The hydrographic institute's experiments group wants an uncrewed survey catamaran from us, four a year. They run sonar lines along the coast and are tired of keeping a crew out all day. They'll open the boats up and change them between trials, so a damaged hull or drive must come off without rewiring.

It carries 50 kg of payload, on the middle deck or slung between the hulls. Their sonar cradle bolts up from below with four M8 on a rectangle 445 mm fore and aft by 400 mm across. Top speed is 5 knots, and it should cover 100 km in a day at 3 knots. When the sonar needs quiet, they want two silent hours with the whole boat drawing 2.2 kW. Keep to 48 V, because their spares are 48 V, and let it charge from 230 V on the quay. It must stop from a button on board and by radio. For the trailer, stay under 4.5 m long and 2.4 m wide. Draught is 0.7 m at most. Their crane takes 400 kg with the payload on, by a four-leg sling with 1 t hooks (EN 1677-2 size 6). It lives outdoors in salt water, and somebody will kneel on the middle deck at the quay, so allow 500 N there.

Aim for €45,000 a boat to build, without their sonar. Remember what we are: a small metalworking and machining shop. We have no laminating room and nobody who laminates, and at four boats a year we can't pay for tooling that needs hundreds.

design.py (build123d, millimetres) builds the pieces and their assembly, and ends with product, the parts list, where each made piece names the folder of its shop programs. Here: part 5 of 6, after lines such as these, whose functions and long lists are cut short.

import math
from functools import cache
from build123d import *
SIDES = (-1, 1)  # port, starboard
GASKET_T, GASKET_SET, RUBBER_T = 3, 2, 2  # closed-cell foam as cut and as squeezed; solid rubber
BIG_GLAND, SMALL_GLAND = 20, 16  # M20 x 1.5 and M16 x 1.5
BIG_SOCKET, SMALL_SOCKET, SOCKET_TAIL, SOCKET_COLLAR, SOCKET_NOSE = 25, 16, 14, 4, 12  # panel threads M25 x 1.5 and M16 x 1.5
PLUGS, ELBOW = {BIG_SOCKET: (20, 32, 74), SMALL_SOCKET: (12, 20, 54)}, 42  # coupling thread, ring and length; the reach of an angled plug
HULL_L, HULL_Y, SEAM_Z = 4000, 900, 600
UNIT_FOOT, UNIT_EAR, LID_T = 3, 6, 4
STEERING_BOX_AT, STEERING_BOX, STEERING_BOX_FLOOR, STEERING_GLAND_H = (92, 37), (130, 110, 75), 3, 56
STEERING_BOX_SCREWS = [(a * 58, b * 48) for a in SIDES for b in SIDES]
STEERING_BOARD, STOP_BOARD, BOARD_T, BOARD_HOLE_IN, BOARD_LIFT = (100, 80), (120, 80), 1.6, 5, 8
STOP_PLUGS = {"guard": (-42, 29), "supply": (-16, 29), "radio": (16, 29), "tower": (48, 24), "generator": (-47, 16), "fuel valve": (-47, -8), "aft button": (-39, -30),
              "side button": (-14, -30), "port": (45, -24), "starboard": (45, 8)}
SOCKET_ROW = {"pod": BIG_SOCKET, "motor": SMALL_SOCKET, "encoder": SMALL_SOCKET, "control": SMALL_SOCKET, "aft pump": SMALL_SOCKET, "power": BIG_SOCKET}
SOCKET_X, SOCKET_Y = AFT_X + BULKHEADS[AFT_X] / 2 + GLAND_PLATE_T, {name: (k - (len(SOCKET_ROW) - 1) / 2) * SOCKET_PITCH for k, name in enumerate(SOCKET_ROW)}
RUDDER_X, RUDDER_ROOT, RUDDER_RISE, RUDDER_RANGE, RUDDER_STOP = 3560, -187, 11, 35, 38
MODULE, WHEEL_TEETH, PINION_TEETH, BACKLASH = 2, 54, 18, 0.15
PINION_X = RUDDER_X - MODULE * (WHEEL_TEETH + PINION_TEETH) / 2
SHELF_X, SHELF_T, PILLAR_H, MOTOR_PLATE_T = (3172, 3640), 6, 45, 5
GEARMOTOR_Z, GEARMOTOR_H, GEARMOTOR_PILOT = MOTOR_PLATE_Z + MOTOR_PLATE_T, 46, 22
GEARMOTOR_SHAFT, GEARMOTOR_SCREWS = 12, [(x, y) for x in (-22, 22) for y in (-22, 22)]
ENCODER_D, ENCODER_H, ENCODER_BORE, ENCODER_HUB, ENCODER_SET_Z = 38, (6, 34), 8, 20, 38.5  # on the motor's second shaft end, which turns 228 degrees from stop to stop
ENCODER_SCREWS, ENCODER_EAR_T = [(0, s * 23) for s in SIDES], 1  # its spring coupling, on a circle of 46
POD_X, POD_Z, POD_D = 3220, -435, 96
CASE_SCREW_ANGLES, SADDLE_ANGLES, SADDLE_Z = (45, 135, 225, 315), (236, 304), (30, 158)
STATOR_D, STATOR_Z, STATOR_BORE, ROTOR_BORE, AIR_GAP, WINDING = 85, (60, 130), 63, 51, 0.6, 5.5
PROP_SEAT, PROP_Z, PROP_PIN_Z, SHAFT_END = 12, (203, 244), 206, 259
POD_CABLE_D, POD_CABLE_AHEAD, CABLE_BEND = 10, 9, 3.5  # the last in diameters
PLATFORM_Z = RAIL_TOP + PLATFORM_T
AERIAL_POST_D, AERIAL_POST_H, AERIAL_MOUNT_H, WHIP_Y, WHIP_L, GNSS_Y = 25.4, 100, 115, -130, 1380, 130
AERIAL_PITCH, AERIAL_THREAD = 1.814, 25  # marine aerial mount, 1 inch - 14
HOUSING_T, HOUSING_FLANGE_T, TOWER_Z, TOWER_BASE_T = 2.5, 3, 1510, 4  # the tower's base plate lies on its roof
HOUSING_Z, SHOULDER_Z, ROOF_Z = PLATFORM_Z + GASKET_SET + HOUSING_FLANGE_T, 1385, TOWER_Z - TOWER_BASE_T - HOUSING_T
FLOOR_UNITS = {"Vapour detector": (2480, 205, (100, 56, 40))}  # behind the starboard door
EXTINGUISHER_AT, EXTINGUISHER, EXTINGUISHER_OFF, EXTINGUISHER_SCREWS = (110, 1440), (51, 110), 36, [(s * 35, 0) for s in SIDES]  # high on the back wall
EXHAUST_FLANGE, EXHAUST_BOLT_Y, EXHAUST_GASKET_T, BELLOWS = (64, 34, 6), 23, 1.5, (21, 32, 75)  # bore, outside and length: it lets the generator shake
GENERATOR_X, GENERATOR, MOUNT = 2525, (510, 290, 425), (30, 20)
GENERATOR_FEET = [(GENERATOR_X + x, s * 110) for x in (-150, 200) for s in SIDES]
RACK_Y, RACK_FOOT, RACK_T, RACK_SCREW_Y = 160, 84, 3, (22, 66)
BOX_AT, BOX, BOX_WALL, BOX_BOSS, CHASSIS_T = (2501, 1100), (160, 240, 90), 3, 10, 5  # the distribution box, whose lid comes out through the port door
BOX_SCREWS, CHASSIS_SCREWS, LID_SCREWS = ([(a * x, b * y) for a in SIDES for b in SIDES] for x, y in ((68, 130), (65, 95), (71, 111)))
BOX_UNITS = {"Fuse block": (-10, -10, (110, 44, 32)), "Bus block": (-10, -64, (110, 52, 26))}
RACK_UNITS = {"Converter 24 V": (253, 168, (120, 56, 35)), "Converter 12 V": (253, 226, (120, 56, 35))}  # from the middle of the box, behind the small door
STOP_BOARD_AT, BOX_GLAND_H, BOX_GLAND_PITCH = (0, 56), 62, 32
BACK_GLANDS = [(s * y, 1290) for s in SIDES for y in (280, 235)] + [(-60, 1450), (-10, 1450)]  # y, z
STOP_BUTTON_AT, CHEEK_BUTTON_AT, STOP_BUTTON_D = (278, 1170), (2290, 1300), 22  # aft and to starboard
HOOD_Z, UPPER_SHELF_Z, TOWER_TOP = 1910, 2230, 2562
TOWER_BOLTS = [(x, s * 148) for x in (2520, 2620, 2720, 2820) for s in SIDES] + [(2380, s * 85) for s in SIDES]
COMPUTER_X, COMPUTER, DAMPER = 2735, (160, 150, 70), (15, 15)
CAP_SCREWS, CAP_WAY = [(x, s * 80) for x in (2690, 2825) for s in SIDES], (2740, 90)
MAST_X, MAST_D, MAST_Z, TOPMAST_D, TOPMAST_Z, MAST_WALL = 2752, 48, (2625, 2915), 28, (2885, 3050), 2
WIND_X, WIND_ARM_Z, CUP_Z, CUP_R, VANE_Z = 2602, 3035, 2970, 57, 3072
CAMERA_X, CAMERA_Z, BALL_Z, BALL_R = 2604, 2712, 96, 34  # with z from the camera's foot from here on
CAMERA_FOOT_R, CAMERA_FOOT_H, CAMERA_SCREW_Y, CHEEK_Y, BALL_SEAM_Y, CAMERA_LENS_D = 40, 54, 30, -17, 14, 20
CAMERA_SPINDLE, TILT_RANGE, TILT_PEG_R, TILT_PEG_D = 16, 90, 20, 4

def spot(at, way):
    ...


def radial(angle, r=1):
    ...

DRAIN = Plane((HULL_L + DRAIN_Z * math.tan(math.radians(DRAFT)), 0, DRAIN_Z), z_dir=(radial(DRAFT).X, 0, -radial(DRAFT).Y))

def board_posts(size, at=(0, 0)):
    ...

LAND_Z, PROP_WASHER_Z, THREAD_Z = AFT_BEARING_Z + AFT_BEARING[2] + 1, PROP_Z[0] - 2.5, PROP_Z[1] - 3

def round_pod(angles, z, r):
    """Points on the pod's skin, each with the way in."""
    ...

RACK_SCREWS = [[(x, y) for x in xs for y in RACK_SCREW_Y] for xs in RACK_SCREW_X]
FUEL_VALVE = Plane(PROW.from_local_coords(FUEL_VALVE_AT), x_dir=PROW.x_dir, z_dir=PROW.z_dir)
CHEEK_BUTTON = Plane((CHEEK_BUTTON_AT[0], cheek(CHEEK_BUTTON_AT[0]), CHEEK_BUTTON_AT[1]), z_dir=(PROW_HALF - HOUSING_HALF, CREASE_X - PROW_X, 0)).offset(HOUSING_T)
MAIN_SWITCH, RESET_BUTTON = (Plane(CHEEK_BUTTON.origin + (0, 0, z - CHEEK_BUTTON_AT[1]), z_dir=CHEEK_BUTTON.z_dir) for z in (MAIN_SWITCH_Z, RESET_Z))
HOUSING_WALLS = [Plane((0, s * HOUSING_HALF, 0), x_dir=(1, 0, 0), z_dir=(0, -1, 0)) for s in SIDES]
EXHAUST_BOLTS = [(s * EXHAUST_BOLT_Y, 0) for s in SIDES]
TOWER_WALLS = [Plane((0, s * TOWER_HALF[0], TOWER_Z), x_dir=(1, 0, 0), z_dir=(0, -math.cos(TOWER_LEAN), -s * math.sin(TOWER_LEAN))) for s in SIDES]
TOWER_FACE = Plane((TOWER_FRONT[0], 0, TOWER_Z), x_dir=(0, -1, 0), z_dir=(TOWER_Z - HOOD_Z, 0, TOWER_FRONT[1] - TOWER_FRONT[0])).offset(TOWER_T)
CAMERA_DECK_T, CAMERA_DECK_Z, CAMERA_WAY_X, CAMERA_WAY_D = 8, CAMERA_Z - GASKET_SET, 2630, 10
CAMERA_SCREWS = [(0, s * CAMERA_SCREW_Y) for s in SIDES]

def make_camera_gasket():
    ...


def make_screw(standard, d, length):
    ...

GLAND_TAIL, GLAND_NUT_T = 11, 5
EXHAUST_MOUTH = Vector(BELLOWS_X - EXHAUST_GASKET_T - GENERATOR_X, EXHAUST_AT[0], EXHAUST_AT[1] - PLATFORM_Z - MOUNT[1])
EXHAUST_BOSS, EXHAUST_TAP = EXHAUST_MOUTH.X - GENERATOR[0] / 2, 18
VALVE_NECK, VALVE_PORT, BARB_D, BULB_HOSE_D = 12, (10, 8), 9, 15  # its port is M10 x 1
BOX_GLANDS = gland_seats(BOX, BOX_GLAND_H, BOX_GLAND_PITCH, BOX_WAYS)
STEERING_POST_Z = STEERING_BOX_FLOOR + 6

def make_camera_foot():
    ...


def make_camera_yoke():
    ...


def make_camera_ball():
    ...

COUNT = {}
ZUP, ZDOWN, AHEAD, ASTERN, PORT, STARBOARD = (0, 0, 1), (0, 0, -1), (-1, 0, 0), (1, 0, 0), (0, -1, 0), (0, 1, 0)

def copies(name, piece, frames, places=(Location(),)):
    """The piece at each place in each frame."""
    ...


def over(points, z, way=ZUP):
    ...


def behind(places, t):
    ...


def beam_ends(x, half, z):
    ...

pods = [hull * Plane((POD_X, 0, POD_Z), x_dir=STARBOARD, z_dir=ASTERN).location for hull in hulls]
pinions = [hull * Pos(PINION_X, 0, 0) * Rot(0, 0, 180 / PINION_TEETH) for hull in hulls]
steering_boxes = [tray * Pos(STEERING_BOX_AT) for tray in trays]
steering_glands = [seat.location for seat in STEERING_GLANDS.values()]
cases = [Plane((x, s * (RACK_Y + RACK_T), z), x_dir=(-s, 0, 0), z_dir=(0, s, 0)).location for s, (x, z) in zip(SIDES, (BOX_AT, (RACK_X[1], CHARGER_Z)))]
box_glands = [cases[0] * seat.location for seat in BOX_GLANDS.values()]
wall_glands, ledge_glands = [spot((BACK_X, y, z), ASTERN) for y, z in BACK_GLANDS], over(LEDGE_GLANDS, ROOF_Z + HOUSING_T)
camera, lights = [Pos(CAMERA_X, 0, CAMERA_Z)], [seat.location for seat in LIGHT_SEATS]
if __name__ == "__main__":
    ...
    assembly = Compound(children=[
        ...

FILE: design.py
        *copies("Camera gasket", make_camera_gasket(), camera, [Pos(0, 0, -GASKET_SET)]),  # Camera gasket
        *copies("Camera foot", make_camera_foot(), camera),  # Camera foot
        *copies("Camera foot screw", make_screw("ISO4762", 4, 16), camera, over(CAMERA_SCREWS, -GASKET_SET - CAMERA_DECK_T, ZDOWN)),  # Camera foot screw
        *copies("Camera yoke", make_camera_yoke(), camera),  # Camera yoke
        *copies("Camera ball", make_camera_ball(), camera),  # Camera ball
    ])

    def every(*names, share=(0, 1)):
        """The copies of these pieces; share (k, n) gives the k-th of n equal runs, and "Name-2" stands for itself."""
        k, n = share
        return [c for name in names for c in ([f"{name}-{i + 1}" for i in range(k * COUNT[name] // n, (k + 1) * COUNT[name] // n)] if name in COUNT else [name])]

    def half(k, *names):
        """The copies that belong to port (0) or starboard (1)."""
        return every(*names, share=(k, 2))

    def put(names, way=None, travel=60):
        step = {"put": every(names) if isinstance(names, str) else names}
        return {**step, "from": list(way), "travel": travel} if way else step

    def routed(names, *moves):
        return {"put": every(names) if isinstance(names, str) else names, "path": [list(move) for move in moves]}

    def aside(name, steps, way, travel):
        return [{"group": name, "steps": steps}, put(["@" + name], way, travel)]

    def one_by_one(name, places, travel=30):
        """Each copy along its own axis; those that go the same way share a step."""
        ways = {}
        for copy, place in zip(every(name) if isinstance(name, str) else name, places):
            ways.setdefault(tuple(round(v, 4) + 0 for v in Plane(place).z_dir), []).append(copy)
        return [put(group, way, travel) for way, group in ways.items()]

    def joined(how, *pairs, shares=1):
        """Each copy of the first name to each copy of the second, within each of so many equal runs."""
        return [[a, b, how] for first, second in pairs for k in range(shares) for a in every(first, share=(k, shares)) for b in every(second, share=(k, shares))]

    def made(material, finish, *names):
        return {name: {"folder": name.lower().replace(" ", "_"), "material": material, "finish": finish} for name in names}

    def standard(size, *names):
        return {name: {"bought": size, "finish": "stainless steel", "material": "stainless steel 316"} for name in names}

    def bought(what, material, finish, grams, *threads, **more):
        return {"bought": what, "material": material, "finish": finish, "grams": grams, **({"threads": list(threads)} if threads else {}), **more}

    def thread(male, d, pitch, start, end):
        return {"male": male, "d": d, "pitch": pitch, "from": list(start), "to": list(end)}

    def gland(d):
        return bought(f"cable gland M{d} x 1.5, nylon, IP68", "PA6", "black plastic", 12, thread(True, d, 1.5, (0, 0, 0), (0, 0, -GLAND_TAIL)))

    def back_nut(d):
        return bought(f"back nut M{d} x 1.5, nylon", "PA6", "black plastic", 2, thread(False, d, 1.5, (0, 0, 0), (0, 0, GLAND_NUT_T)))

    def socket_for(d, what, grams):
        return bought(f"panel socket M{d} x 1.5, keyed, {what}, IP68 open or mated", "PA6-GF30", BLACK, grams, thread(True, d, 1.5, (0, 0, 0), (0, 0, -SOCKET_TAIL)),
                      thread(True, PLUGS[d][0], 1, (0, 0, SOCKET_COLLAR + SOCKET_NOSE), (0, 0, SOCKET_COLLAR)))

    def plug_for(d, what, grams):
        return bought(f"cable plug with coupling ring, keyed, {what}, IP68", "PA6-GF30", BLACK, grams, thread(False, PLUGS[d][0], 1, (0, 0, 0), (0, 0, SOCKET_NOSE)))

    def standoff(d, pitch, high, stud, grams):
        return bought(f"hexagon standoff M{d} x {high}, male and female", "stainless steel 316", "stainless steel", grams,
                      thread(True, d, pitch, (0, 0, 0), (0, 0, -stud)), thread(False, d, pitch, (0, 0, high), (0, 0, high - min(2.2 * d, high - 1.5))))

    def buffer(size, d, pitch, stud, grams):
        return bought(f"rubber buffer mount {size[0]} x {size[1]} M{d}, stud and tapped hole", "rubber NR on stainless steel", "black rubber", grams,
                      thread(True, d, pitch, (0, 0, 0), (0, 0, -stud)), thread(False, d, pitch, (0, 0, size[1]), (0, 0, size[1] - 1.4 * d)))

    WHITE, YELLOW, BLACK, SHEET, BAR = "white paint", "#e8b010 paint", "black plastic", "aluminium 5052-H32", "aluminium 6061-T6"
    POD_MOTOR = "frameless brushless motor 85 x 70, bore 51, 48 V 1 kW, 7 N m, Hall sensors"
    GEARMOTOR = "worm gear motor 24 V 10 rpm, 10 N m, 2 A, self-locking, shaft ends 12 and 8 mm"
    ENCODER = "hollow-shaft encoder 38, bore 8, absolute 13 bit, SSI, 5 V, IP67, with spring coupling"
    RIVET = "blind rivet 4.8 x 10, dome, aluminium, grip 4 to 6"
    CAMERA = "marine pan and tilt camera 12 V 8 W, IP67, Ethernet, with a 0.03 N m servo motor in each axis, slip ring and tilt stops"
    SMALL_CASE = "enclosure 130 x 110 x 75, IP67, with board bosses and vent"
    WIND = "cup anemometer with wind vane, 12 V, sealed bearings"
    TANK_NAME = "portable marine fuel tank 25 litres, filled, with cap, gauge and pick-up"
    BEACON, WHIP, CASE = "LED beacon 12 V 3 W, blue, IP67", "marine whip aerial 1.4 m, UHF, with ferrule", "enclosure 240 x 160 x 90, IP67, with flange and vent"
    LIGHTS = {"Port light": ("red", "#6a1a24 plastic"), "Starboard light": ("green", "#14502e plastic"), "Stern light": ("white", "#d8dde2 plastic")}

    FRAME = ["Cross beam", "Fore post", "Fore top beam", "Aft post", "Arch leg", "Aft top beam", "Rail", "Stringer", "Deck beam", "End rail", "Bearer", "Fore bracket arm",
             "Aft bracket arm", "Bracket bar", "Brace post", "Fore stay", "Aft stay", "Brace", "Aerial post", "Lifting lug", "Frame foot"]
    BIG_POLES, SMALL_POLES = "3 poles 60 V 50 A and 6 signal poles", "6 poles 60 V 8 A"
    BEADS = {"Seam bead": 505, "Bow bead": 115, "Fore bead": 178, "Aft bead": 181, "Stern bead": 108, "Fore floor bead": 33, "Aft floor bead": 34, "Tray bed": 5, "Shelf bed": 9, "Fin tube bead": 1}  # grams
    ferrule = thread(False, AERIAL_POST_D, AERIAL_PITCH, (0, 0, -AERIAL_THREAD), (0, 0, 0))
    pieces = {
        **made("ASA", "#1c1c22 plastic", "Hull shell", "Port fin half", "Starboard fin half", "Port rudder half", "Starboard rudder half"),
        **made("ASA", "white plastic", "Hull deck", "Fore inwale", "Aft inwale"),
        **made("plywood", "plywood", "Bow bulkhead", "Fore bulkhead", "Aft bulkhead", "Stern bulkhead", "Fore floor", "Aft floor", "Battery sole"),
        **made("PA12", "grey plastic", "Fin socket", "Pod pad", "Rudder pad", "Pump pad", "Aft pump pad", "Breasthook", "Stern hook"),  # sealed with the epoxy that bonds them
        **made("PA12", BLACK, "Skeg", "Stem fairing", "Air cowl", "Intake cowl", "Fan shroud", "Vapour duct", "Lookout case", "Sensor cap", "Mast spreader", "Mast reducer"),
        **made("foam", "black foam", "Hatch gasket", "Service gasket", "Housing gasket", "Door gasket", "Small door gasket", "Engine door gasket",
               "Lower panel gasket", "Upper panel gasket", "Camera gasket"),  # closed-cell EPDM
        **made("silicone", "red rubber", "Wall gasket"),
        **made("rubber EPDM", "black rubber", "Battery mat", "Fore tread", "Fin tread", "Middle tread", "Aft tread"),
        **made(SHEET, "aluminium", "Hatch ring", "Service ring", "Gland plate", "Drive tray", "Drive shelf", "Motor plate", "Box rack", "Charger rack", "Rack gusset", "Box chassis", "Fan plate"),
        **made(SHEET, WHITE, "Hatch cover", "Service cover", "Gland cover", "Centre deck", "Housing flange", "Housing arch", "Housing nose", "Housing back", "Door", "Small door", "Engine door"),
        **made(SHEET, YELLOW, "Tower base", "Tower side", "Tower back", "Tower nose", "Tower hood", "Computer shelf", "Radio shelf", "Tower roof", "Lower panel", "Intake panel", "Upper panel"),
        **made(BAR, WHITE, *FRAME),
        **made(BAR, "aluminium", "Backing plate", "Backing web", "Foot spacer", "Rotor hub", "Stem trunk", "Rudder tube"),
        **made(BAR, "black paint", "Pod nose", "Pod barrel", "Pod tail", "Pod stem", "Mast", "Topmast"),
        **made("stainless steel 316", "stainless steel", "Propeller shaft", "Rudder stock", "Rudder pinion", "Fin stock", "Fin tube", "Exhaust pipe", "Exhaust flange"),
        **made("phosphor bronze", "bronze", "Rudder wheel"),
        **made("acetal (POM)", BLACK, "Lower bush", "Upper bush", "Thrust washer", "Cap plate"),
        **made("FR4", "green", "Steering board", "Stop board"),
        **standard("ISO7380 M5x20", "Cover screw"),
        **standard("ISO7380 M5x10", "Rack screw", "Cowl screw", "Intake screw", "Panel screw", "Fan plate screw", "Extinguisher screw"),
        **standard("ISO7380 M5x12", "Door screw", "Housing screw", "Wall screw"),
        **standard("ISO7380 M6x12", "Rack bolt"), **standard("ISO7380 M6x16", "Gearmotor screw", "Earth bolt"),
        **standard("ISO4762 M3x6", "Steering board screw", "Stop board screw", "Encoder screw"),
        **standard("ISO4762 M4x8", "Tray screw", "Unit screw", "Converter screw", "Mains screw", "Computer screw", "Shelf screw", "Detector screw"),
        **standard("ISO4762 M4x12", "Chassis screw", "Lid screw", "Steering box screw", "Steering lid screw"), **standard("ISO4762 M4x16", "Camera foot screw"),
        **standard("ISO4762 M4x60", "Fan screw"), **standard("ISO4762 M5x16", "Anode screw"), **standard("ISO4762 M5x25", "Cap screw"),
        **standard("ISO4762 M6x12", "Exhaust screw"), **standard("ISO4762 M6x16", "Pillar screw"), **standard("ISO4762 M6x20", "Bellows screw"),
        **standard("ISO4762 M6x40", "Wheel bolt"), **standard("ISO10642 M4x12", "Case screw"),
        **standard("ISO4017 M6x55", "Stem bolt"), **standard("ISO4017 M8x12", "Mount bolt"), **standard("ISO4017 M8x20", "Tower bolt"),
        **standard("ISO4017 M8x30", "Web bolt"), **standard("ISO4017 M10x35", "Foot bolt"), **standard("ISO4017 M12x25", "Fin bolt"),
        **standard("ISO4026 M4x6", "Encoder set screw"), **standard("ISO4026 M5x6", "Pinion set screw", "Wind sensor screw"),
        **standard("TAPPING 4.2x13", "Pump screw", "Lookout screw", "Duct screw"),
        **standard("ISO7040 M6", "Stem nut", "Earth nut"), **standard("ISO7040 M8", "Tower nut", "Web nut"), **standard("ISO7040 M10", "Propeller nut"),
        **standard("ISO7089 M10", "Foot washer"), **standard("ISO7089 M12", "Fin washer", "Propeller washer"),
        **standard("ISO2338 4x30", "Hub pin", "Drive pin"), **standard("ISO2338 6x60", "Stock arm"),
        **standard("ISO2338 6x90", "Stem pin"), **standard("ISO2338 16x45", "Stop pin"),
        **standard("CLINCH M5", "Rack clinch nut", "Flange clinch nut", "Door clinch nut", "Cowl clinch nut", "Intake clinch nut", "Panel clinch nut", "Wall clinch nut", "Fan plate nut"),
        **standard("CLINCH M4", "Converter clinch nut", "Mains clinch nut", "Fan clinch nut", "Detector clinch nut"), **standard("CLINCH M6", "Rack nut"),
        **{f"{end} bearing {part} ring": {"bought": f"BEARING {size}"} for end, size in (("Fore", 6001), ("Aft", 6003)) for part in ("inner", "outer")},  # greased for life, dry behind the shaft seals
        "Cap insert": {"bought": "INSERT M5x8"}, "Cover washer": {"bought": "NYLON M5"},
        "Case O-ring": {"bought": "ORING 82x2.5", "material": "rubber NBR"}, "Stem O-ring": {"bought": "ORING 36x2.5", "material": "rubber NBR"},
        "Deck rivet": bought(RIVET, "aluminium AlMg3.5", "aluminium", 0.58, set=True), "Rivet mandrel": bought(RIVET, "stainless steel 316", "stainless steel", 0.65),
        "Pinion key": bought("parallel key DIN6885 A 4 x 4 x 20, steel C45", "steel C45", "steel", 2.4),
        "Plate bush": bought("flanged plain bush 15 x 17 x 12, flange 23, plastic", "filled pa6 with solid lubricant", "dark grey plastic", 1.15),
        "Payload nut": bought("blind rivet nut M8, flat head, sheet 0.5-3, stainless", "stainless steel 316", "stainless steel", 6.7, thread(False, 8, 1.25, (0, 0, -4.5), (0, 0, -12.5)), set=True),
        "Web washer": bought("large washer ISO7093 M8, 24 x 2, stainless", "stainless steel 316", "stainless steel", 6.3),
        "Earth washer": bought("toothed lock washer M6, DIN 6798 A, stainless", "stainless spring steel 301", "stainless steel", 0.3),
        "Scupper": bought("ball scupper for a 20 mm hole, 3 mm panel, petrol-proof", "rubber NBR", "black rubber", 9, flexible=True),
        **{name: bought("marine adhesive sealant, elastic polyurethane", "polyurethane resin", "#1c1c22 rubber", grams) for name, grams in BEADS.items()},
        "Inspection port": bought("inspection port 100 mm, with screw lid and O-ring", "ASA", "white plastic", 110),
        "Cable bush": bought("rubber cable bush for a 16 mm hole and 10 mm cable", "rubber NBR", "black rubber", 2, flexible=True),
        "Exhaust bellows": bought("exhaust bellows, bore 21, 75 long, two-bolt flanges at 46", "stainless steel 316", "stainless steel", 170,
                                  *(thread(False, 6, 1, (*at, BELLOWS[2]), (*at, BELLOWS[2] - EXHAUST_FLANGE[2])) for at in EXHAUST_BOLTS)),
        "Bellows jacket": bought("exhaust wrap, glass fibre tape, 550 C", "glass fibre fabric", "light grey fabric", 30, flexible=True),
        "Vapour detector": bought("petrol vapour detector and blower control 24 V 2 W, ignition-protected, with 4 minute purge delay, fan and fire inputs and a relay", "PC", BLACK, 150),
        "Extinguisher": bought("aerosol fire extinguisher for 0.3 m3, thermal release at 123 C, with bracket and discharge switch", "stainless steel", "red paint", 350,
                               *(thread(False, 5, 0.8, (*at, 0), (*at, 10)) for at in EXTINGUISHER_SCREWS)),
        "Intake filter": bought("marine air intake filter 172 x 250 x 25, mist separator vanes and washable mat", "PP", "grey plastic", 300),
        "Exhaust gasket": bought("exhaust flange gasket, two bolts at 46, graphite on steel", "graphite on stainless steel", "dark grey paint", 5),
        "Stem potting": bought("potting resin for submersible motors, two-part polyurethane", "polyurethane resin", BLACK, 47),
        "Propeller": bought("propeller 260 x 160, two blades, pin drive, bore 12, glass-filled nylon", "PA6-GF30", BLACK, 210),
        "Cable tie": bought("cable tie 4.8 x 300, nylon, 220 N", "PA66", BLACK, 2, flexible=True),
        "Lookout grommet": bought("rubber grommet for a 25 mm hole, 25 x 19, 2 mm panel", "rubber EPDM", "black rubber", 3, flexible=True),
        "Earth tag": bought("crimp ring terminal M6, 2.5 mm2, tinned", "copper", "tin", 1),
        "Exhaust lagging": bought("exhaust wrap, glass fibre tape, 550 C", "glass fibre fabric", "light grey fabric", 135, flexible=True),
        "Shaft seal": bought("rotary shaft seal 15 x 26 x 7, type A, nbr, with stainless spring", "rubber NBR", "black rubber", 5.5),
        "Stock seal": bought("rotary shaft seal 20 x 35 x 7, type A, nbr, with stainless spring", "rubber NBR", "black rubber", 9),
        "Disc spring": bought("conical spring washer M10, stainless, 20 x 10.2 x 1.1", "stainless spring steel 301", "stainless steel", 2),
        "Anode": bought("sacrificial nose anode 32 mm", "zinc", "zinc", 35),
        "Pod stator": bought(POD_MOTOR, "laminated silicon steel", "steel", 1150),
        "Pod winding": bought(POD_MOTOR, "copper, potted", "copper", 85),
        "Pod rotor": bought(POD_MOTOR, "steel ring with neodymium magnets", "nickel", 525),
        "Rudder gearmotor": bought(GEARMOTOR, "zinc alloy", "zinc alloy", 1500, *(thread(False, 6, 1, (*at, 0), (*at, -14)) for at in GEARMOTOR_SCREWS),
                                   *(thread(False, 3, 0.5, (*at, -GEARMOTOR_H), (*at, 8 - GEARMOTOR_H)) for at in ENCODER_SCREWS)),
        "Gearmotor shaft": bought(GEARMOTOR, "steel", "steel", 80),
        "Rudder encoder hub": bought(ENCODER, "stainless steel", "stainless steel", 35, *(thread(False, 4, 0.7, *(radial(a, d / 2) + (0, 0, ENCODER_SET_Z) for d in (ENCODER_HUB, ENCODER_BORE))) for a in (0, 90))),
        "Rudder encoder case": bought(ENCODER, "aluminium", "aluminium", 85),
        "Motor pillar": standoff(6, 1, PILLAR_H, 8, 29),
        "Stop board post": standoff(3, 0.5, BOARD_LIFT, 5, 2),
        **{name: gland(BIG_GLAND) for name in ("Box gland", "Housing gland", "Tower gland", "Cap gland")}, "Ledge gland": gland(BIG_GLAND) | {"finish": "white plastic"},
        "Deck socket": socket_for(BIG_SOCKET, BIG_POLES, 40), "Deck plug": plug_for(BIG_SOCKET, "angled, " + BIG_POLES, 70), "Deck socket nut": back_nut(BIG_SOCKET),
        "Power socket": socket_for(BIG_SOCKET, BIG_POLES, 40), "Power plug": plug_for(BIG_SOCKET, BIG_POLES, 55),
        "Small socket": socket_for(SMALL_SOCKET, SMALL_POLES, 12), "Small plug": plug_for(SMALL_SOCKET, SMALL_POLES, 18),
        "Steering gland": gland(SMALL_GLAND), "Steering gland nut": back_nut(SMALL_GLAND),
        **{name: back_nut(BIG_GLAND) for name in ("Deck vent nut", "Box gland nut", "Housing gland nut", "Ledge gland nut", "Tower gland nut", "Cap nut")}, "Button nut": back_nut(STOP_BUTTON_D), "Switch nut": back_nut(STOP_BUTTON_D),
        "Deck vent": bought("membrane vent M20 x 1.5, IP68", "PA6", "#2a6f9a plastic", 15, thread(True, BIG_GLAND, 1.5, (0, 0, 0), (0, 0, -GLAND_TAIL))),
        "Bilge outlet": bought("skin fitting for 19 mm hose, with non-return flap", "PA6", "white plastic", 20),
        "Drain plug": bought("transom drain socket 20 mm with bung", "PA6", BLACK, 15),
        "Battery": bought("LiFePO4 marine battery 48 V 50 Ah, with protection, thermistor, main switch and lifting handles", "ABS case", "#30353c plastic", 22000),
        "Battery strap": bought("webbing strap 38 mm with buckle", "polyester webbing", "black fabric", 70, flexible=True),
        "Tank strap": bought("webbing lashing strap 38 mm with buckle", "polyester webbing", "#7fbf6a fabric", 110, flexible=True),
        "Bilge pump": bought("submersible bilge pump 24 V 25 W, 30 litres a minute", "ABS", "red plastic", 280),
        "Leak switch": bought("bilge float switch 24 V 10 A", "ABS", "white plastic", 40),
        "Pod controller": bought("brushless motor controller 48 V 50 A, IP67, with reverse and precharge", "aluminium", "black paint", 550),
        "Drive contactor": bought("sealed contactor 48 V 100 A, coil 24 V 4 W", "PA6-GF30", BLACK, 250),
        "Battery fuse": bought("holder with two bolt-in fuses 58 V 40 A, a 5 A blade fuse and a minus stud, with cover", "PA6-GF30", "red plastic", 160),
        "Pump converter": bought("DC converter 48 V to 24 V 3 A, IP68", "aluminium", "aluminium", 110),
        "Steering box": bought(SMALL_CASE, "PC", "light grey plastic", 190, *(thread(False, 4, 0.7, (*at, z), (*at, z + deep)) for at in STEERING_BOX_SCREWS for z, deep in ((0, 10), (STEERING_BOX[2], -10))),
                               *(thread(False, 3, 0.5, (*at, STEERING_POST_Z), (*at, STEERING_POST_Z - 6.5)) for at in board_posts(STEERING_BOARD))),
        "Steering lid": bought("lid for " + SMALL_CASE, "PC", "clear", 65),
        "Rail plug": bought("tube plug 30 x 30, black", "LDPE", BLACK, 5), "Bar plug": bought("tube plug 30 x 30, white", "LDPE", "white plastic", 5),
        "Bearer plug": bought("tube plug 30 x 50, white", "LDPE", "white plastic", 8), "Top beam plug": bought("tube plug 60 x 60, white", "LDPE", "white plastic", 15),
        "Whip base": bought(WHIP, "stainless steel 316", "#6a6f75 paint", 220, ferrule), "Whip": bought(WHIP, "glass fibre", "#d9d6cc paint", 260),
        "GNSS aerial": bought("marine GNSS and cellular aerial, 5 V, two leads, 1 inch mount", "ASA", BLACK, 180, ferrule),
        "Aerial mount": bought("ratchet aerial mount, 1 inch - 14, nylon", "PA6-GF30", "white plastic", 110, ferrule,
                               thread(True, AERIAL_POST_D, AERIAL_PITCH, (0, 0, AERIAL_MOUNT_H), (0, 0, AERIAL_MOUNT_H - AERIAL_THREAD - 3))),
        "Fuel valve": bought("petrol solenoid valve 24 V 6 W, normally closed, ignition-protected, bulkhead neck M20 x 1.5, barb for 8 mm hose", "brass", "brass", 260,
                             thread(True, BIG_GLAND, 1.5, (0, 0, 0), (0, 0, VALVE_NECK)), thread(False, VALVE_PORT[0], 1, (0, 0, VALVE_NECK), (0, 0, VALVE_NECK - VALVE_PORT[1] - 2))),
        "Fuel elbow": bought("fuel elbow M10 x 1 with barb for 8 mm hose", "brass", "nickel", 28, thread(True, VALVE_PORT[0], 1, (0, 0, VALVE_NECK), (0, 0, VALVE_NECK - VALVE_PORT[1]))),
        "Hose clip": bought("ear hose clip 15, stainless", "stainless steel 316", "stainless steel", 2),
        "Valve nut": back_nut(BIG_GLAND) | {"bought": "back nut M20 x 1.5, brass", "material": "brass", "finish": "nickel", "grams": 11},
        "Primer bulb": bought("fuel primer bulb with 8 mm hose", "rubber NBR", "black rubber", 60),
        "Fuel tank": bought(TANK_NAME, "HDPE", "#c8302a plastic", 20000), "Filler cap": bought(TANK_NAME, "HDPE", BLACK, 50), "Fuel gauge": bought(TANK_NAME, "PA6", BLACK, 90),
        "Generator": bought("petrol inverter generator 230 V 2 kW, IP23, electric two-wire start, neutral bonded, fed from an outside tank", "steel and polypropylene", "#b02a24 plastic", 21000,
                            *(thread(False, 8, 1.25, (x - GENERATOR_X, y, 0), (x - GENERATOR_X, y, 24)) for x, y in GENERATOR_FEET),
                            *(thread(False, 6, 1, EXHAUST_MOUTH + (0, 0, z), EXHAUST_MOUTH + (-EXHAUST_TAP, 0, z)) for z, _ in EXHAUST_BOLTS)),
        "Generator mount": buffer(MOUNT, 8, 1.25, 20, 50), "Damper": buffer(DAMPER, 4, 0.7, 6, 7),
        "Charger": bought("battery charger 230 V to 48 V 30 A, IP67, with fuse and thermal cut-out", "aluminium", "#2456a0 paint", 4200),
        "Mains unit": bought("mains unit 230 V, IP65, with changeover switch for generator and shore, and two-pole RCBO 10 A 30 mA", "PC", "light grey plastic", 520),
        "Distribution box": bought(CASE, "PC", "light grey plastic", 480, *(thread(False, 4, 0.7, (*at, top), (*at, top - 10)) for points, top in ((CHASSIS_SCREWS, BOX_WALL + BOX_BOSS), (LID_SCREWS, BOX[2])) for at in points)),
        "Box lid": bought("lid for " + CASE, "PC", "clear", 185),
        "Converter 24 V": bought("DC converter 48 V to 24 V 15 A, IP68", "aluminium", "aluminium", 380), "Converter 12 V": bought("DC converter 48 V to 12 V 10 A, IP68", "aluminium", "aluminium", 380),
        "Fuse block": bought("blade fuse block with minus bar, 58 V, fuses 15 A and 5 A", "PA6-GF30", BLACK, 140),
        "Bus block": bought("ideal-diode battery isolator and combiner 58 V 40 A, for a charger and two batteries, with a 20 A fused outlet", "aluminium", BLACK, 220),
        "Main switch": bought("battery switch 48 V 100 A with key, 22 mm neck, IP67, ignition-protected", "PA6-GF30", "red plastic", 110, thread(True, STOP_BUTTON_D, 1.5, (0, 0, 0), (0, 0, 14))),
        "Emergency stop button": bought("emergency stop button 22 mm, 40 mm head, twist release, 2 NC, IP67", "PA6", "red plastic", 70, thread(True, STOP_BUTTON_D, 1.5, (0, 0, 0), (0, 0, -13))),
        "Reset button": bought("push button 22 mm, blue, 1 NO, IP67", "PA6", "#2458c0 plastic", 35, thread(True, STOP_BUTTON_D, 1.5, (0, 0, 0), (0, 0, -13))),
        "Fan": bought("axial fan 172 x 51, 24 V 30 W, 545 m3/h, IP68, all metal, brushless, ignition-protected, with stall alarm, for air to 80 C", "aluminium", "black paint", 800),
        "Mission computer": bought("fanless mission computer 12 V 30 W, IP67, with CAN, Ethernet, a 5 V output and a switching output", "aluminium", "#3a3d42 paint", 1500),
        "Radio router": bought("router with UHF, cellular, and relays for radio stop (two channels) and reset, 12 V 10 W, IP67, outside aerials", "aluminium", "aluminium", 400),
        "Navigation unit": bought("GNSS receiver with inertial unit and compass, 12 V 2 W, IP67, outside aerial", "aluminium", "#d9701e paint", 180),
        "Lookout camera": bought("marine bullet camera 12 V 3 W, IP67", "aluminium", "black paint", 160),
        "Masthead lamp": bought("LED masthead lamp 12 V 2 W, IP67", "PC", "#d8dde2 plastic", 70, thread(True, 12, 1.75, (0, 0, 0), (0, 0, -13))),
        **{name: bought(f"LED navigation light 12 V 2 W, {colour}, IP67", "PC", finish, 60, thread(True, SMALL_GLAND, 1.5, (0, 0, 0), (0, 0, -12))) for name, (colour, finish) in LIGHTS.items()},
        "Light nut": back_nut(SMALL_GLAND),
        "Beacon base": bought(BEACON, "PC", "light grey plastic", 110, thread(True, BIG_GLAND, 1.5, (0, 0, 0), (0, 0, -12))), "Beacon lens": bought(BEACON, "PC", "#2458c0 plastic", 35),
        "Wind sensor": bought(WIND, "ASA", BLACK, 200, thread(False, 5, 0.8, (TOPMAST_D / 2 + 5, 0, -22), (TOPMAST_D / 2, 0, -22))),
        "Wind cups": bought(WIND, "PC", BLACK, 25), "Wind vane": bought(WIND, "PC", BLACK, 40),
        "Camera foot": bought(CAMERA, "aluminium", "black paint", 230, *(thread(False, 4, 0.7, (*at, 0), (*at, 10)) for at in CAMERA_SCREWS)),
        "Camera yoke": bought(CAMERA, "aluminium", "black paint", 70), "Camera ball": bought(CAMERA, "aluminium", "black paint", 150),
    }
    pieces["Aerial post"]["threads"] = [thread(True, AERIAL_POST_D, AERIAL_PITCH, (0, 0, AERIAL_POST_H), (0, 0, AERIAL_POST_H - AERIAL_THREAD - 3))]
    pieces["Propeller shaft"]["threads"] = [thread(True, 10, 1.5, (0, 0, THREAD_Z), (0, 0, SHAFT_END))]

    SIDE_NAMES = ("port", "starboard")
    bodies = {"boat": ["Hull shell-1"]}
    joints, couples, drives = [], [], []
    for k, (s, side) in enumerate(zip(SIDES, SIDE_NAMES)):
        propeller, rudder, pinion = (f"{side} {name}" for name in ("propeller", "rudder", "pinion"))
        bodies[propeller] = half(k, "Propeller shaft", "Rotor hub", "Pod rotor", "Hub pin", "Fore bearing inner ring", "Aft bearing inner ring", "Propeller washer", "Drive pin", "Propeller", "Disc spring", "Propeller nut")
        bodies[rudder] = half(k, "Rudder stock", "Stock arm", "Port rudder half", "Starboard rudder half", "Rudder wheel", "Wheel bolt", "Stop pin")
        bodies[pinion] = half(k, "Gearmotor shaft", "Pinion key", "Rudder pinion", "Pinion set screw", "Rudder encoder hub", "Encoder set screw")
        joints += [{"name": propeller, "type": "hinge", "on": "boat", "moves": propeller, "at": [POD_X + STATOR_Z[0], s * HULL_Y, SEAM_Z + POD_Z], "axis": AHEAD},
                   {"name": rudder, "type": "hinge", "on": "boat", "moves": rudder, "at": [RUDDER_X, s * HULL_Y, SEAM_Z], "axis": ZUP, "range": [-RUDDER_RANGE, RUDDER_RANGE]},
                   {"name": pinion, "type": "hinge", "on": "boat", "moves": pinion, "at": [PINION_X, s * HULL_Y, SEAM_Z + GEARMOTOR_Z], "axis": ZUP}]
        couples.append({"follows": pinion, "drive": rudder, "ratio": -WHEEL_TEETH / PINION_TEETH, "between": half(k, "Rudder pinion", "Rudder wheel")})
        drives += [{"joint": propeller, "by": half(k, "Pod stator", "Pod rotor"), "rated": 7, "peak": 14, "speed": 1200 * 6},
                   {"joint": rudder, "by": half(k, "Rudder gearmotor", "Gearmotor shaft"), "rated": 28, "peak": 45, "speed": 20}]
    bodies |= {"camera yoke": ["Camera yoke-1"], "camera ball": ["Camera ball-1"], "wind cups": ["Wind cups-1"], "wind vane": ["Wind vane-1"]}
    joints += [{"name": "camera pan", "type": "hinge", "on": "boat", "moves": "camera yoke", "at": [CAMERA_X, 0, CAMERA_Z + CAMERA_FOOT_H], "axis": ZUP, "range": [-180, 180]},
               {"name": "camera tilt", "type": "hinge", "on": "camera yoke", "moves": "camera ball", "at": [CAMERA_X, 0, CAMERA_Z + BALL_Z], "axis": STARBOARD, "range": [-TILT_RANGE, TILT_RANGE]},
               {"name": "wind cups", "type": "hinge", "on": "boat", "moves": "wind cups", "at": [WIND_X, 0, CUP_Z], "axis": ZUP, "holds_by": "load"},
               {"name": "wind vane", "type": "hinge", "on": "boat", "moves": "wind vane", "at": [WIND_X, 0, VANE_Z], "axis": ZUP, "holds_by": "load"}]
    drives += [{"joint": name, "by": every(*pair), "rated": 0.03, "peak": 0.06, "speed": speed}
               for name, pair, speed in (("camera pan", ("Camera foot", "Camera yoke"), 60), ("camera tilt", ("Camera yoke", "Camera ball"), 40))]

    WALLS = {f"{end} bulkhead": f"{end} bead" for end in ("Bow", "Fore", "Aft", "Stern")}
    FLOORS, INWALES, HOOKS = {name: f"{name} bead" for name in ("Fore floor", "Aft floor")}, ["Fore inwale", "Aft inwale"], ["Breasthook", "Stern hook"]
    PADS = ["Fin socket", "Pod pad", "Rudder pad", "Pump pad", "Aft pump pad"]
    TREAD_NAMES, RINGS = ["Fore tread", "Middle tread", "Aft tread", "Fin tread"], ["Hatch ring", "Service ring"]
    BACK_NUTS = ["Cowl clinch nut", "Fan plate nut", "Wall clinch nut"]
    rack_nuts = [every("Rack nut")[:len(RACK_SCREWS[0])], every("Rack nut")[len(RACK_SCREWS[0]):]]
    # Glue is methacrylate between the halves of fins and rudders, epoxy on pads and plywood, and retaining compound inside the pods; welds are TIG. Skegs and masts are bonded for good.
    # Shell, deck, bulkheads, floors, tray and shelf meet only through beads of elastic polyurethane, whose line is kept by rubber pips
    # A bead is laid in two goes, the lower half as the skeleton goes into the shell and the upper just before the deck is closed; it is drawn as one
    # The covers' rings are only tacked under the deck until their screws clamp them
    # Screws in tapped metal get medium thread lock, and pressed dowel pins retaining compound, which have no join of their own
    # The same sealant lies under the fins, under the frame's feet and round their spacers, under the tower's base, the cap and the lookout case, and over the earth studs, and is not drawn
    # Stem bolt and wheel bolt are pins in shear: they are only run up snug, and clamp nothing
    # The pod's outer bearing rings slide in their seats between two shoulders, so tail and rotor draw out aft once the tail's four screws are out
    joins = [
        *joined("glue", *((name, "Hull shell") for name in ("Seam bead", *WALLS.values(), *FLOORS.values(), *PADS, "Drain plug")),
                *((name, "Hull deck") for name in ("Seam bead", *WALLS.values(), "Fin tube bead", *TREAD_NAMES, *RINGS, "Bilge outlet")),
                *WALLS.items(), *FLOORS.items(), *((name, "Seam bead") for name in (*INWALES, *HOOKS)), *zip(HOOKS, INWALES), *((name, INWALES[n // 3]) for n, name in enumerate(WALLS)),
                ("Battery sole", "Fore floor"), ("Battery sole", "Aft floor"), ("Battery mat", "Battery sole"), ("Gland plate", "Aft bulkhead"), ("Inspection port", "Fore bulkhead"),
                ("Fin tube", "Fin socket"), ("Drive tray", "Tray bed"), ("Drive shelf", "Shelf bed"), ("Stem trunk", "Pod pad"), ("Stem trunk", "Drive shelf"), ("Rudder tube", "Rudder pad"), ("Rudder tube", "Drive shelf"),
                ("Port fin half", "Starboard fin half"), ("Fin stock", "Port fin half"), ("Fin stock", "Starboard fin half"),
                ("Port rudder half", "Starboard rudder half"), ("Rudder stock", "Port rudder half"), ("Rudder stock", "Starboard rudder half"),
                ("Stem potting", "Pod stem"), ("Stem potting", "Pod nose"), ("Pod stator", "Pod barrel"), ("Pod rotor", "Rotor hub"),
                ("Pod stem", "Pod nose"), ("Stem pin", "Pod nose"), ("Stem fairing", "Pod stem"), ("Skeg", "Pod barrel"), shares=2),
        *joined("glue", ("Tray bed", "Fore inwale"), ("Shelf bed", "Aft inwale"), ("Fin tube bead", "Fin tube"), shares=4), *joined("weld", ("Backing web", "Backing plate"), shares=4),
        *([f"{piece}-{2 * k + n + 1}", f"{end} {seat}-{k + 1}", "glue"] for k in (0, 1) for n, end in enumerate(("Fore", "Aft")) for piece, seat in (("Backing plate", "bead"), ("Backing web", "bulkhead"))),
        *joined("press", ("Lower bush", "Rudder tube"), ("Upper bush", "Rudder tube"), ("Stock seal", "Rudder tube"), ("Stock arm", "Rudder stock"), ("Stop pin", "Rudder wheel"), ("Plate bush", "Motor plate"),
                ("Rotor hub", "Propeller shaft"), ("Hub pin", "Propeller shaft"), ("Drive pin", "Propeller shaft"),
                ("Fore bearing inner ring", "Propeller shaft"), ("Aft bearing inner ring", "Propeller shaft"),
                ("Shaft seal", "Pod tail"), ("Cable bush", "Pod nose"), ("Panel clinch nut", "Tower side"), ("Rail plug", "End rail"), ("Bearer plug", "Bearer"), shares=2),
        *joined("tie", ("Battery strap", "Battery"), ("Battery strap", "Battery sole"), shares=2), *joined("tie", ("Tank strap", "Fuel tank"), ("Tank strap", "Centre deck")),
        *joined("linked", ("Exhaust lagging", "Exhaust pipe"), ("Bellows jacket", "Exhaust bellows")),  # the tape is wound on, and its ends are wired
        *([f"Cable tie-{3 * k + n + 1}", f"{tube}-{k + 1}", "tie"] for k in (0, 1) for n, tube in enumerate(("Aft post", "Arch leg", "Arch leg"))),
        *([nut, rack, "press"] for k, rack in enumerate(every("Box rack", "Charger rack")) for nut in half(k, "Rack clinch nut") + rack_nuts[k]),
        *([gusset, rack, "weld"] for k, rack in enumerate(every("Box rack", "Charger rack")) for gusset in half(k, "Rack gusset")),
        *joined("stake", ("Payload nut", "Bearer"), shares=2), *joined("clamp", ("Hose clip", "Primer bulb")),
        *joined("press", ("Flange clinch nut", "Housing flange"), ("Door clinch nut", "Housing arch"), ("Fan clinch nut", "Fan plate"), ("Detector clinch nut", "Centre deck"),
                *((nut, "Housing back") for nut in BACK_NUTS),
                ("Converter clinch nut", "Box rack"), ("Mains clinch nut", "Charger rack"), ("Intake clinch nut", "Intake panel"), ("Cap insert", "Sensor cap"), ("Top beam plug", "Fore top beam"),
                ("Scupper", "Centre deck"), ("Primer bulb", "Fuel elbow")),
        *([f"Bar plug-{n + 1}", tube, "press"] for n, tube in enumerate(["Bracket bar-1"] * 2 + ["Bracket bar-2"] * 2 + every("Rail") * 2 + every("Stringer") * 2 + ["Brace post-1"])),
        *joined("glue", ("Lookout camera", "Lookout case"), ("Mast", "Sensor cap"), ("Mast spreader", "Mast"),
                ("Mast reducer", "Mast"), ("Topmast", "Mast reducer")),
        *([f"Frame foot-{2 * k + n + 1}", tube, "weld"] for k in (0, 1) for n, post in enumerate(("Fore post", "Aft post")) for tube in (f"{post}-{k + 1}", f"Cross beam-{n + 1}")),
        *joined("weld", ("Arch leg", "Aft post"), ("Lifting lug", "Cross beam"), shares=2),
        *joined("weld", ("Fore post", "Cross beam-1"), ("Aft post", "Cross beam-2"), ("Fore top beam", "Fore post"), ("Aft top beam", "Arch leg"), ("Rail", "Cross beam"), ("Stringer", "Cross beam"),
                ("Bearer", "Rail"), ("Bearer", "Stringer"), ("Deck beam", "Stringer"), ("Exhaust flange", "Exhaust pipe"), ("End rail", "Rail"), ("Fore bracket arm", "Fore top beam"), ("Aft bracket arm", "Aft top beam"),
                ("Bracket bar-1", "Fore bracket arm"), ("Bracket bar-2", "Aft bracket arm"), ("Brace post", "Cross beam-1"), ("Brace", "Brace post"), ("Brace", "Bracket bar-1"),
                ("Fore stay", "End rail-1"), ("Fore stay", "Bracket bar-1"), ("Aft stay", "End rail-2"), ("Aft stay", "Bracket bar-2"), ("Aerial post", "Bracket bar-2"),
                ("Housing arch", "Housing flange"), ("Housing nose", "Housing flange"), ("Housing back", "Housing flange"), ("Housing nose", "Housing arch"), ("Housing back", "Housing arch"),
                ("Tower side", "Tower base"), ("Tower back", "Tower base"), ("Tower nose", "Tower base"), ("Tower back", "Tower side"), ("Tower nose", "Tower side"), ("Tower hood", "Tower side"),
                ("Computer shelf", "Tower side"), ("Computer shelf", "Tower hood"), ("Radio shelf", "Tower side"), ("Tower roof", "Tower side"), ("Tower roof", "Tower hood")),
    ]

    def poured(names):
        return {"put": names, "in_place": "poured"}

    def skeleton_steps(k):
        mine = lambda *names: half(k, *names)
        weldments = [step for n, (plate, web) in enumerate(zip(mine("Backing plate"), mine("Backing web"))) for step in aside(f"backing {k} {n}", [put([plate]), put([web], ZDOWN)], ASTERN, 100)]
        return [put(mine(*WALLS)), *(put([mine(name)[n]], way, 60) for name in INWALES for n, way in enumerate((STARBOARD, PORT))), put(mine(*HOOKS), ZUP),
                *weldments, put(mine("Web bolt"), ASTERN), put(mine("Web washer"), AHEAD), put(mine("Web nut"), AHEAD),
                put(mine("Gland plate", "Inspection port"), ASTERN), put(mine("Power socket", "Small socket"), ASTERN), poured(mine(*WALLS.values())), poured(mine("Seam bead"))]

    def pod_steps(k):
        mine = lambda *names: half(k, *names)
        rings, seals, screws = mine("Case O-ring"), mine("Shaft seal"), mine("Case screw")
        radially = lambda angles: [pods[k] * spot(at, -way) for at, way in round_pod(angles, 0, 1)]
        rotor = [put(mine("Propeller shaft")), put(mine("Rotor hub"), AHEAD, 120), put(mine("Hub pin"), PORT), put(mine("Pod rotor"), AHEAD, 120),
                 put(mine("Fore bearing inner ring", "Fore bearing outer ring"), AHEAD, 20), put(mine("Aft bearing inner ring", "Aft bearing outer ring"), ASTERN, 140)]
        nose = [put(mine("Pod nose")), put(rings[:1], ASTERN, 20), put(mine("Cable bush"), ASTERN, 30), put(mine("Pod stem"), ZUP, 80), put(mine("Stem pin"), PORT, 110), poured(mine("Stem potting"))]
        return [put(mine("Pod barrel")), put(mine("Pod stator", "Pod winding"), ASTERN, 130), *aside(f"nose {k}", nose, AHEAD, 50), *aside(f"rotor {k}", rotor, ASTERN, 150),
                *aside(f"tail {k}", [put(mine("Pod tail")), put(rings[1:], AHEAD, 20), put(seals[:1], ASTERN, 25), put(seals[1:], ASTERN, 25)], ASTERN, 140),
                *one_by_one(screws, radially(CASE_SCREW_ANGLES) * 2), put(mine("Stem fairing"), ZUP, 530),
                put(mine("Skeg"), ZDOWN), put(mine("Anode"), AHEAD), put(mine("Anode screw"), AHEAD),
                put(mine("Propeller washer"), ASTERN, 80), put(mine("Drive pin"), PORT), *(put(mine(name), ASTERN, 80) for name in ("Propeller", "Disc spring", "Propeller nut"))]

    def hull_steps(k):
        mine = lambda *names: half(k, *names)
        down = lambda *names, travel=60: [put(mine(name), ZUP, travel) for name in names]
        keyway = Plane(pinions[k]).x_dir
        foil_steps = lambda name, *first: [*first, put(mine(f"Starboard {name} half"), STARBOARD, 40), put(mine(f"Port {name} half"), PORT, 40)]
        glands = [steering_boxes[k] * place for place in steering_glands]
        unit_screws, converter_screws = mine("Tray screw")[:-2], mine("Tray screw")[-2:]
        return [
            put(mine(*PADS), ZUP, 300), poured(mine(*FLOORS.values())), put(mine(*FLOORS), ZUP, 300), put(mine("Drain plug"), DRAIN.z_dir), *aside(f"skeleton {k}", skeleton_steps(k), ZUP, 300),
            *down("Battery sole", "Battery mat", "Battery", "Bilge pump", "Leak switch", "Pump screw", "Fin tube", travel=300), {"put": mine("Battery strap"), "in_place": "tied"},
            *aside(f"trunk {k}", [put(mine("Stem trunk")), put(mine("Stem O-ring"), ZDOWN, 25)], ZUP, 320),
            *aside(f"rudder tube {k}", [put(mine("Rudder tube")), put(mine("Lower bush"), ZDOWN), *down("Upper bush", "Stock seal")], ZUP, 300),
            poured(mine("Shelf bed", "Tray bed")), *down("Drive shelf", travel=120),
            *aside(f"pod {k}", pod_steps(k), ZDOWN, 380), put(mine("Stem bolt"), PORT, 70), put(mine("Stem nut"), STARBOARD, 30),
            *aside(f"rudder {k}", foil_steps("rudder", put(mine("Rudder stock")), put(mine("Stock arm"), ASTERN)), ZDOWN, 320),
            *down("Thrust washer", travel=110), *aside(f"wheel {k}", [put(mine("Rudder wheel")), put(mine("Stop pin"), ZDOWN)], ZUP, 120), put(mine("Wheel bolt"), AHEAD, 45), *down("Motor pillar"),
            *aside(f"steering motor {k}", [put(mine("Motor plate")), put(mine("Plate bush"), ZDOWN), put(mine("Rudder gearmotor", "Gearmotor shaft"), ZUP), put(mine("Gearmotor screw"), ZDOWN),
                                           put(mine("Pinion key"), keyway, 15), put(mine("Rudder pinion"), ZDOWN), put(mine("Pinion set screw"), keyway, 20),
                                           put(mine("Rudder encoder hub", "Rudder encoder case"), ZUP), *down("Encoder screw"),
                                           *one_by_one(mine("Encoder set screw"), [spot((0, 0, 0), way) for way in (ASTERN, STARBOARD)], 20)], ZUP, 100), *down("Pillar screw"),
            *aside(f"tray {k}", [put(mine("Drive tray")), *down("Pump converter"), put(converter_screws, ZUP), *down("Steering box"), put(mine("Steering box screw"), ZDOWN), *down("Steering board", "Steering board screw", travel=100),
                                 *one_by_one(mine("Steering gland"), glands), *one_by_one(mine("Steering gland nut"), behind(glands, 0), 20)], ZUP, 200),
            *aside(f"deck {k}", [put(mine("Hull deck")), put(mine(*RINGS), ZDOWN, 220), *down("Bilge outlet"), put(mine(*TREAD_NAMES[:-1]), ZUP)], ZUP, 220),
            poured(mine("Fin tube bead")), *down("Fin tread", "Foot spacer"), *aside(f"fin {k}", foil_steps("fin", put(mine("Fin stock"))), ZDOWN, 480), *down("Fin washer", "Fin bolt"),
            *(routed([plug], (100, 0, 0), (0, -SOCKET_Y[name], 0), (76, 0, 0), (0, 0, 200)) for plug, name in zip(mine("Power plug", "Small plug"), sorted(SOCKET_ROW, key=SOCKET_ROW.get, reverse=True))),
            routed(mine("Pod controller"), (0, 0, 2), (-45, 0, 0), (0, 0, 95), (0, 30, 0), (0, 0, 110)), *down("Drive contactor", "Battery fuse", travel=200), put(unit_screws, ZUP, 200),
            *down("Steering lid", "Steering lid screw", travel=200),
            put(mine("Hatch gasket", "Service gasket"), ZUP), put(mine("Hatch cover", "Service cover"), ZUP),
            *aside(f"gland cover {k}", [put(mine("Gland cover")), put(mine("Deck socket", "Deck vent"), ZUP), put(mine("Deck socket nut", "Deck vent nut"), ZDOWN)], ZUP, 60),
            *down("Cover washer", "Cover screw", "Deck plug"),
        ]

    def drop(*names, travel=60):
        return [put(name, ZUP, travel) for name in names]

    def sideways(*names, way=1, walls=HOUSING_WALLS, travel=40):
        """On both walls, from outside (1) or from inside (-1)."""
        return [put(half(k, name), tuple(wall.z_dir * -s * way), travel) for name in names for k, (s, wall) in enumerate(zip(SIDES, walls))]

    frame_steps = [put("Frame foot"), *drop("Cross beam", "Fore post", "Aft post", "Fore top beam", "Arch leg", "Aft top beam", "Lifting lug", "Brace post", "Rail", "Stringer", "Deck beam", "End rail"),
                   put("Bearer", ZDOWN), put("Fore bracket arm", AHEAD), put("Aft bracket arm", ASTERN), *drop("Bracket bar"), *drop("Fore stay", "Aft stay", "Aerial post"),
                   routed("Brace", (0, -60, 0), (0, 0, -60), (-40, 0, 0))]
    plugs = [*beam_ends(0, 0, 0) * 2, *(spot((0, 0, 0), way) for way in (AHEAD, AHEAD, ASTERN, ASTERN) * 2)]
    box_steps = [put("Distribution box"), put("Box chassis", PORT, 110), put("Chassis screw", PORT, 110), *one_by_one("Box gland", box_glands, 40),
                 *one_by_one("Box gland nut", behind(box_glands, 0), 20),
                 *(put(name, PORT, 110) for name in (*BOX_UNITS, "Unit screw", "Stop board post", "Stop board", "Stop board screw", "Box lid", "Lid screw"))]
    rack_steps = lambda k, rack: [put(rack), put(rack_nuts[k], ZUP, 10), put(half(k, "Rack gusset"), (0, SIDES[k], 0)), put(half(k, "Rack clinch nut"), (0, -SIDES[k], 0), 10)]
    housing_steps = [put("Housing flange"), *drop("Flange clinch nut"),
                     *aside("arch", [put("Housing arch"), *sideways("Door clinch nut", way=-1, travel=10)], ZUP, 60), put("Housing nose", AHEAD),
                     *aside("back", [put("Housing back"), put(every(*BACK_NUTS), AHEAD, 10)], ASTERN, 60),
                     *one_by_one(every("Housing gland")[4:], wall_glands[4:]), *one_by_one(every("Housing gland nut")[4:], behind(wall_glands[4:], 0), 60),
                     put("Ledge gland", ZUP), put("Ledge gland nut", ZDOWN), put(every("Emergency stop button-2", "Reset button"), CHEEK_BUTTON.z_dir, 70), put(every("Button nut")[1:], -CHEEK_BUTTON.z_dir, 60),
                     routed("Fuel valve", FUEL_VALVE.z_dir * -120, (0, 0, -300)), put("Valve nut", FUEL_VALVE.z_dir),
                     routed("Main switch", MAIN_SWITCH.z_dir * -120, (0, 0, -400)), put("Switch nut", MAIN_SWITCH.z_dir)]
    fan_steps = [put("Fan plate"), put("Fan clinch nut", ASTERN, 10), put("Fan", AHEAD), put("Fan shroud", AHEAD), put("Fan screw", AHEAD, 100)]
    under_arch = [put(every("Housing gland")[:4], ASTERN, 80), *(routed([nut], (-60, 0, 0), (0, math.copysign(200, y), 0)) for nut, (y, _) in zip(every("Housing gland nut"), BACK_GLANDS[:4])),
                  put(["Emergency stop button-1"], ASTERN, 70), routed(["Button nut-1"], (-60, 0, 0), (0, 0, 120), (0, 200, 0)),
                  {"group": "fan", "steps": fan_steps}, routed(["@fan"], (110, 0, 0), (0, -150, 0), (200, 0, 0)),  # it clears the swan neck
                  *(put(name, ASTERN) for name in ("Fan plate screw", "Air cowl", "Cowl screw"))]

    def by_hand(name, points, z, first, *stops):
        """Each copy leaves along its axis, goes to the stops (x, |y|, z) on its own side, and out through the opening there."""
        steps = []
        for copy, (x, y) in zip(every(name), points):
            way = [Vector(x, y, z), Vector(x, y, z + first), *(Vector(u, math.copysign(v, y), w) for u, v, w in stops)]
            steps.append(routed([copy], *(b - a for a, b in zip(way, way[1:])), (0, math.copysign(300, y), 0)))
        return steps

    tower_steps = [put("Tower base"), *drop("Tower back", "Tower nose", "Computer shelf"), put("Radio shelf", AHEAD),
                   *(step for k, s in enumerate(SIDES) for step in aside(f"tower side {k}", [put(half(k, "Tower side")), sideways("Panel clinch nut", way=-1, walls=TOWER_WALLS, travel=10)[k]], (0, s, 0), 60)),
                   put("Tower hood", AHEAD), *drop("Tower roof"), put("Tower gland", ASTERN), routed("Tower gland nut", (-130, 0, 0), (0, 0, 60)),
                   put("Lookout grommet", TOWER_FACE.z_dir, 20), *aside("lookout", [put("Lookout case"), put("Lookout camera", ASTERN, 110)], AHEAD, 60), routed("Lookout screw", TOWER_FACE.z_dir * -30, (300, 0, 80))]
    head_steps = [put("Sensor cap"), put("Cap insert", ZDOWN, 20), put("Cap gland", ASTERN), put(["Cap nut-1"], AHEAD, 20), put(every("Beacon base", "Beacon lens"), ZUP), put(["Cap nut-2"], ZDOWN, 20),
                  *one_by_one(every(*LIGHTS), lights, 60), *one_by_one("Light nut", behind(lights, 0), 20),
                  *drop("Camera gasket"), put(every("Camera foot", "Camera yoke", "Camera ball"), ZUP), put("Camera foot screw", ZDOWN, 30),
                  *drop("Mast", travel=100), *drop("Mast spreader", travel=160), *drop("Mast reducer", "Topmast"),
                  put(every("Wind sensor", "Wind cups", "Wind vane"), ZUP), put("Wind sensor screw", ASTERN, 20)]
    # Batteries, pumps, controllers, boards and steering gear are changed through the hatches; the battery's straps stay threaded under the sole and are buckled from above
    # A hull is unshipped by its two deck plugs and eight foot bolts; a pod by its plug at the bulkhead, which passes the stem's trunk
    # The engine door leads to the generator's service cover, the charger, the mains unit, the vapour detector and the extinguisher;
    #   the port door to the distribution box, and the small door to the converters; the fan comes out aft on its plate once the cowl is off
    # The housing comes off only to replace the generator, after its cables have been drawn from their glands
    order = [
        put("Hull shell"), *hull_steps(0), *hull_steps(1),
        *aside("frame", frame_steps, ZUP, 60), *drop("Foot washer", "Foot bolt"),
        *one_by_one("Bar plug", plugs), routed(every("Bar plug")[-1:], (0, 0, 30), (60, 0, 0)), *(step for name in ("Rail plug", "Bearer plug", "Top beam plug") for step in one_by_one(name, plugs[:4])),
        {"group": "platform", "steps": [put("Centre deck"), put("Detector clinch nut", ZDOWN, 10)]}, routed(["@platform"], (0, 0, 365), (-100, 0, 0)),
        put(every("Deck rivet", "Rivet mandrel"), ZUP, 30), put("Payload nut", ZDOWN, 30), *drop("Scupper", "Vapour detector", "Detector screw", "Vapour duct"), put("Duct screw", ZDOWN, 25),
        put("Earth bolt", ZDOWN, 30), *drop("Earth washer", "Earth tag", "Earth nut"),
        *aside("port rack", [*rack_steps(0, "Box rack"), put("Converter clinch nut", STARBOARD, 10), *aside("box", box_steps, PORT, 40), put(half(0, "Rack screw"), PORT),
                             put(every(*RACK_UNITS), PORT), put("Converter screw", PORT)], ZUP, 60),
        *aside("starboard rack", [*rack_steps(1, "Charger rack"), put("Mains clinch nut", PORT, 10), put(every("Charger", "Mains unit"), STARBOARD),
                                  put(half(1, "Rack screw") + every("Mains screw"), STARBOARD)], ZUP, 60), put("Rack bolt", ZDOWN, 30),
        *aside("generator", [put("Generator"), put("Generator mount", ZDOWN)], ZUP, 480), put("Mount bolt", ZDOWN, 30),
        routed("Housing gasket", (0, 0, 10), (-5, 0, 0), (0, 0, 510)), {"group": "housing", "steps": housing_steps}, routed(["@housing"], (0, 0, 10), (-5, 0, 0), (0, 0, 510)),
        put("Housing screw", ZDOWN, 25), *under_arch, put("Fuel elbow", FUEL_VALVE.z_dir),
        *aside("bulb", [put("Primer bulb"), put("Hose clip", FUEL_VALVE.y_dir, 20)], -FUEL_VALVE.y_dir, 25),
        *(put(every(name), ASTERN, 120) for name in ("Exhaust gasket-1", "Exhaust bellows", "Bellows screw")), {"put": every("Bellows jacket"), "in_place": "wound"}, put(every("Exhaust gasket-2", "Wall gasket"), ASTERN),
        *aside("exhaust", [put("Exhaust pipe"), put("Exhaust flange", AHEAD, 20)], ASTERN, 120), put(every("Exhaust screw", "Wall screw"), ASTERN, 40), {"put": every("Exhaust lagging"), "in_place": "wound"},
        *aside("tower", tower_steps, ZUP, 60), *by_hand("Tower bolt", TOWER_BOLTS, TOWER_Z, 30, (2700, 60, 1660)),
        *by_hand("Tower nut", TOWER_BOLTS, ROOF_Z, -30, (2790, 285, 1400), (2790, 285, 1300)),
        routed("Extinguisher", (-300, 0, 0), (0, 60, 0), (0, 0, -130), (0, 300, 0)), put("Extinguisher screw", ASTERN, 30),
        *drop("Cap plate", "Masthead lamp"), *aside("sensor head", head_steps, ZUP, 100), *by_hand("Cap screw", CAP_SCREWS, TOWER_TOP, -40, (2780, 60, 2420)),
        *drop("Damper", travel=110), routed("Mission computer", (0, 0, 70), (0, -300, 0)), *drop("Computer screw", travel=100),
        routed("Radio router", (0, 0, 5), (0, -300, 0)), routed("Navigation unit", (0, 0, 5), (0, 300, 0)), *drop("Shelf screw", travel=20),
        *sideways("Lower panel gasket", "Upper panel gasket", "Upper panel", walls=TOWER_WALLS), put("Lower panel", TOWER_WALLS[0].z_dir),
        *aside("intake", [put("Intake panel"), put("Intake clinch nut", TOWER_WALLS[1].z_dir, 10), *(put(name, -TOWER_WALLS[1].z_dir) for name in ("Intake filter", "Intake cowl", "Intake screw"))], -TOWER_WALLS[1].z_dir, 40),
        *sideways("Panel screw", walls=TOWER_WALLS),
        *(put(name, PORT, 40) for name in ("Door gasket", "Small door gasket", "Door", "Small door")), *(put(name, STARBOARD, 40) for name in ("Engine door gasket", "Engine door")), *sideways("Door screw"),
        *drop("Aerial mount"), put(every("Whip base", "Whip"), ZUP), *drop("GNSS aerial"), put(every("Fuel tank", "Filler cap", "Fuel gauge"), ZUP), {"put": every("Tank strap", "Cable tie"), "in_place": "tied"},
    ]

    def run(d, *corners, finish="black rubber", frame=Location(), r=0):
        """A cable from corner to corner, bent at r or at CABLE_BEND, and tighter only where a leg is too short for both its bends."""
        points = [(frame * Pos(Vector(c))).position for c in corners]
        legs = [b - a for a, b in zip(points, points[1:])]
        backs = [0, *(max(r, CABLE_BEND * d) * math.tan(math.radians(before.get_angle(after) / 2)) for before, after in zip(legs, legs[1:])), 0]
        room = [0.98 * leg.length / max(a + b, 0.98 * leg.length) for leg, a, b in zip(legs, backs, backs[1:])]
        marks = [(points[0], legs[0])]
        for k, (before, after) in enumerate(zip(legs, legs[1:]), 1):
            back = backs[k] * min(room[k - 1:k + 1])
            marks += [(points[k] - before.normalized() * back, before), (points[k] + after.normalized() * back, after)] if back > 0.05 else []
        marks.append((points[-1], legs[-1]))
        return {"d": d, "finish": finish, "through": [["boat", [round(v, 2) for v in at], [round(v, 4) for v in way.normalized()]] for at, way in marks]}

    def stud(units, name, k, of, z, side=0):
        """The top of the k-th stud of so many; side: its row, if there are two."""
        x, y, (length, w, high) = units[name]
        return Vector(x + (k - (of - 1) / 2) * (length - 4 * UNIT_EAR) / of, y + side * (w / 2 - 8), z + high)

    def lifted(at, z):
        return Vector(at.X, at.Y, z)

    RED, GREY, BLUE, ORANGE, EARTH = "red plastic", "grey plastic", "#2a62b8 plastic", "#d9701e plastic", "#8fb32a plastic"
    BOX_FLOOR, BOX_LANE = BOX_WALL + BOX_BOSS + CHASSIS_T, -RACK_Y - RACK_T - BOX_GLAND_H
    in_box = lambda *points: [(cases[0] * Pos(Vector(p))).position for p in points]

    def from_box(way, out, *inside, turn=26):
        """From the points in the distribution box through one of its glands, from so far inside to so far outside."""
        return in_box(*inside, *(BOX_GLANDS[way].from_local_coords((0, 0, z)) for z in (-turn, out)))

    def from_stop_board(plug, out):
        at = Vector(STOP_BOARD_AT) + Vector(STOP_PLUGS[plug])
        return from_box(plug, out, lifted(at, BOX_FLOOR + BOARD_LIFT + BOARD_T), lifted(at, BOX_GLAND_H), turn=GLAND_TAIL - 2)

    def between_poles(name, k, high):
        at = stud(BOX_UNITS, name, k, 4, BOX_FLOOR - 8)
        return [at, lifted(at, high)]

    def on_converter(name, u, v, out):
        return in_box((RACK_UNITS[name][0] + u, RACK_UNITS[name][1] + v, out))[0]

    def onto_converter(name, v):
        return [on_converter(name, 2 * UNIT_EAR - RACK_UNITS[name][2][0] / 2 - ahead, v, 20) for ahead in (45, 0)]

    def from_detector(v, ahead, up_to):
        """Out of its fore face, and up beside the engine door."""
        x, y, (length, _, high) = FLOOR_UNITS["Vapour detector"]
        face, z = x - length / 2 + 2 * UNIT_EAR, PLATFORM_Z + high / 2
        return [(face, y + v, z), (face - ahead, y + v, z), (face - ahead, y + v + 20, up_to)]
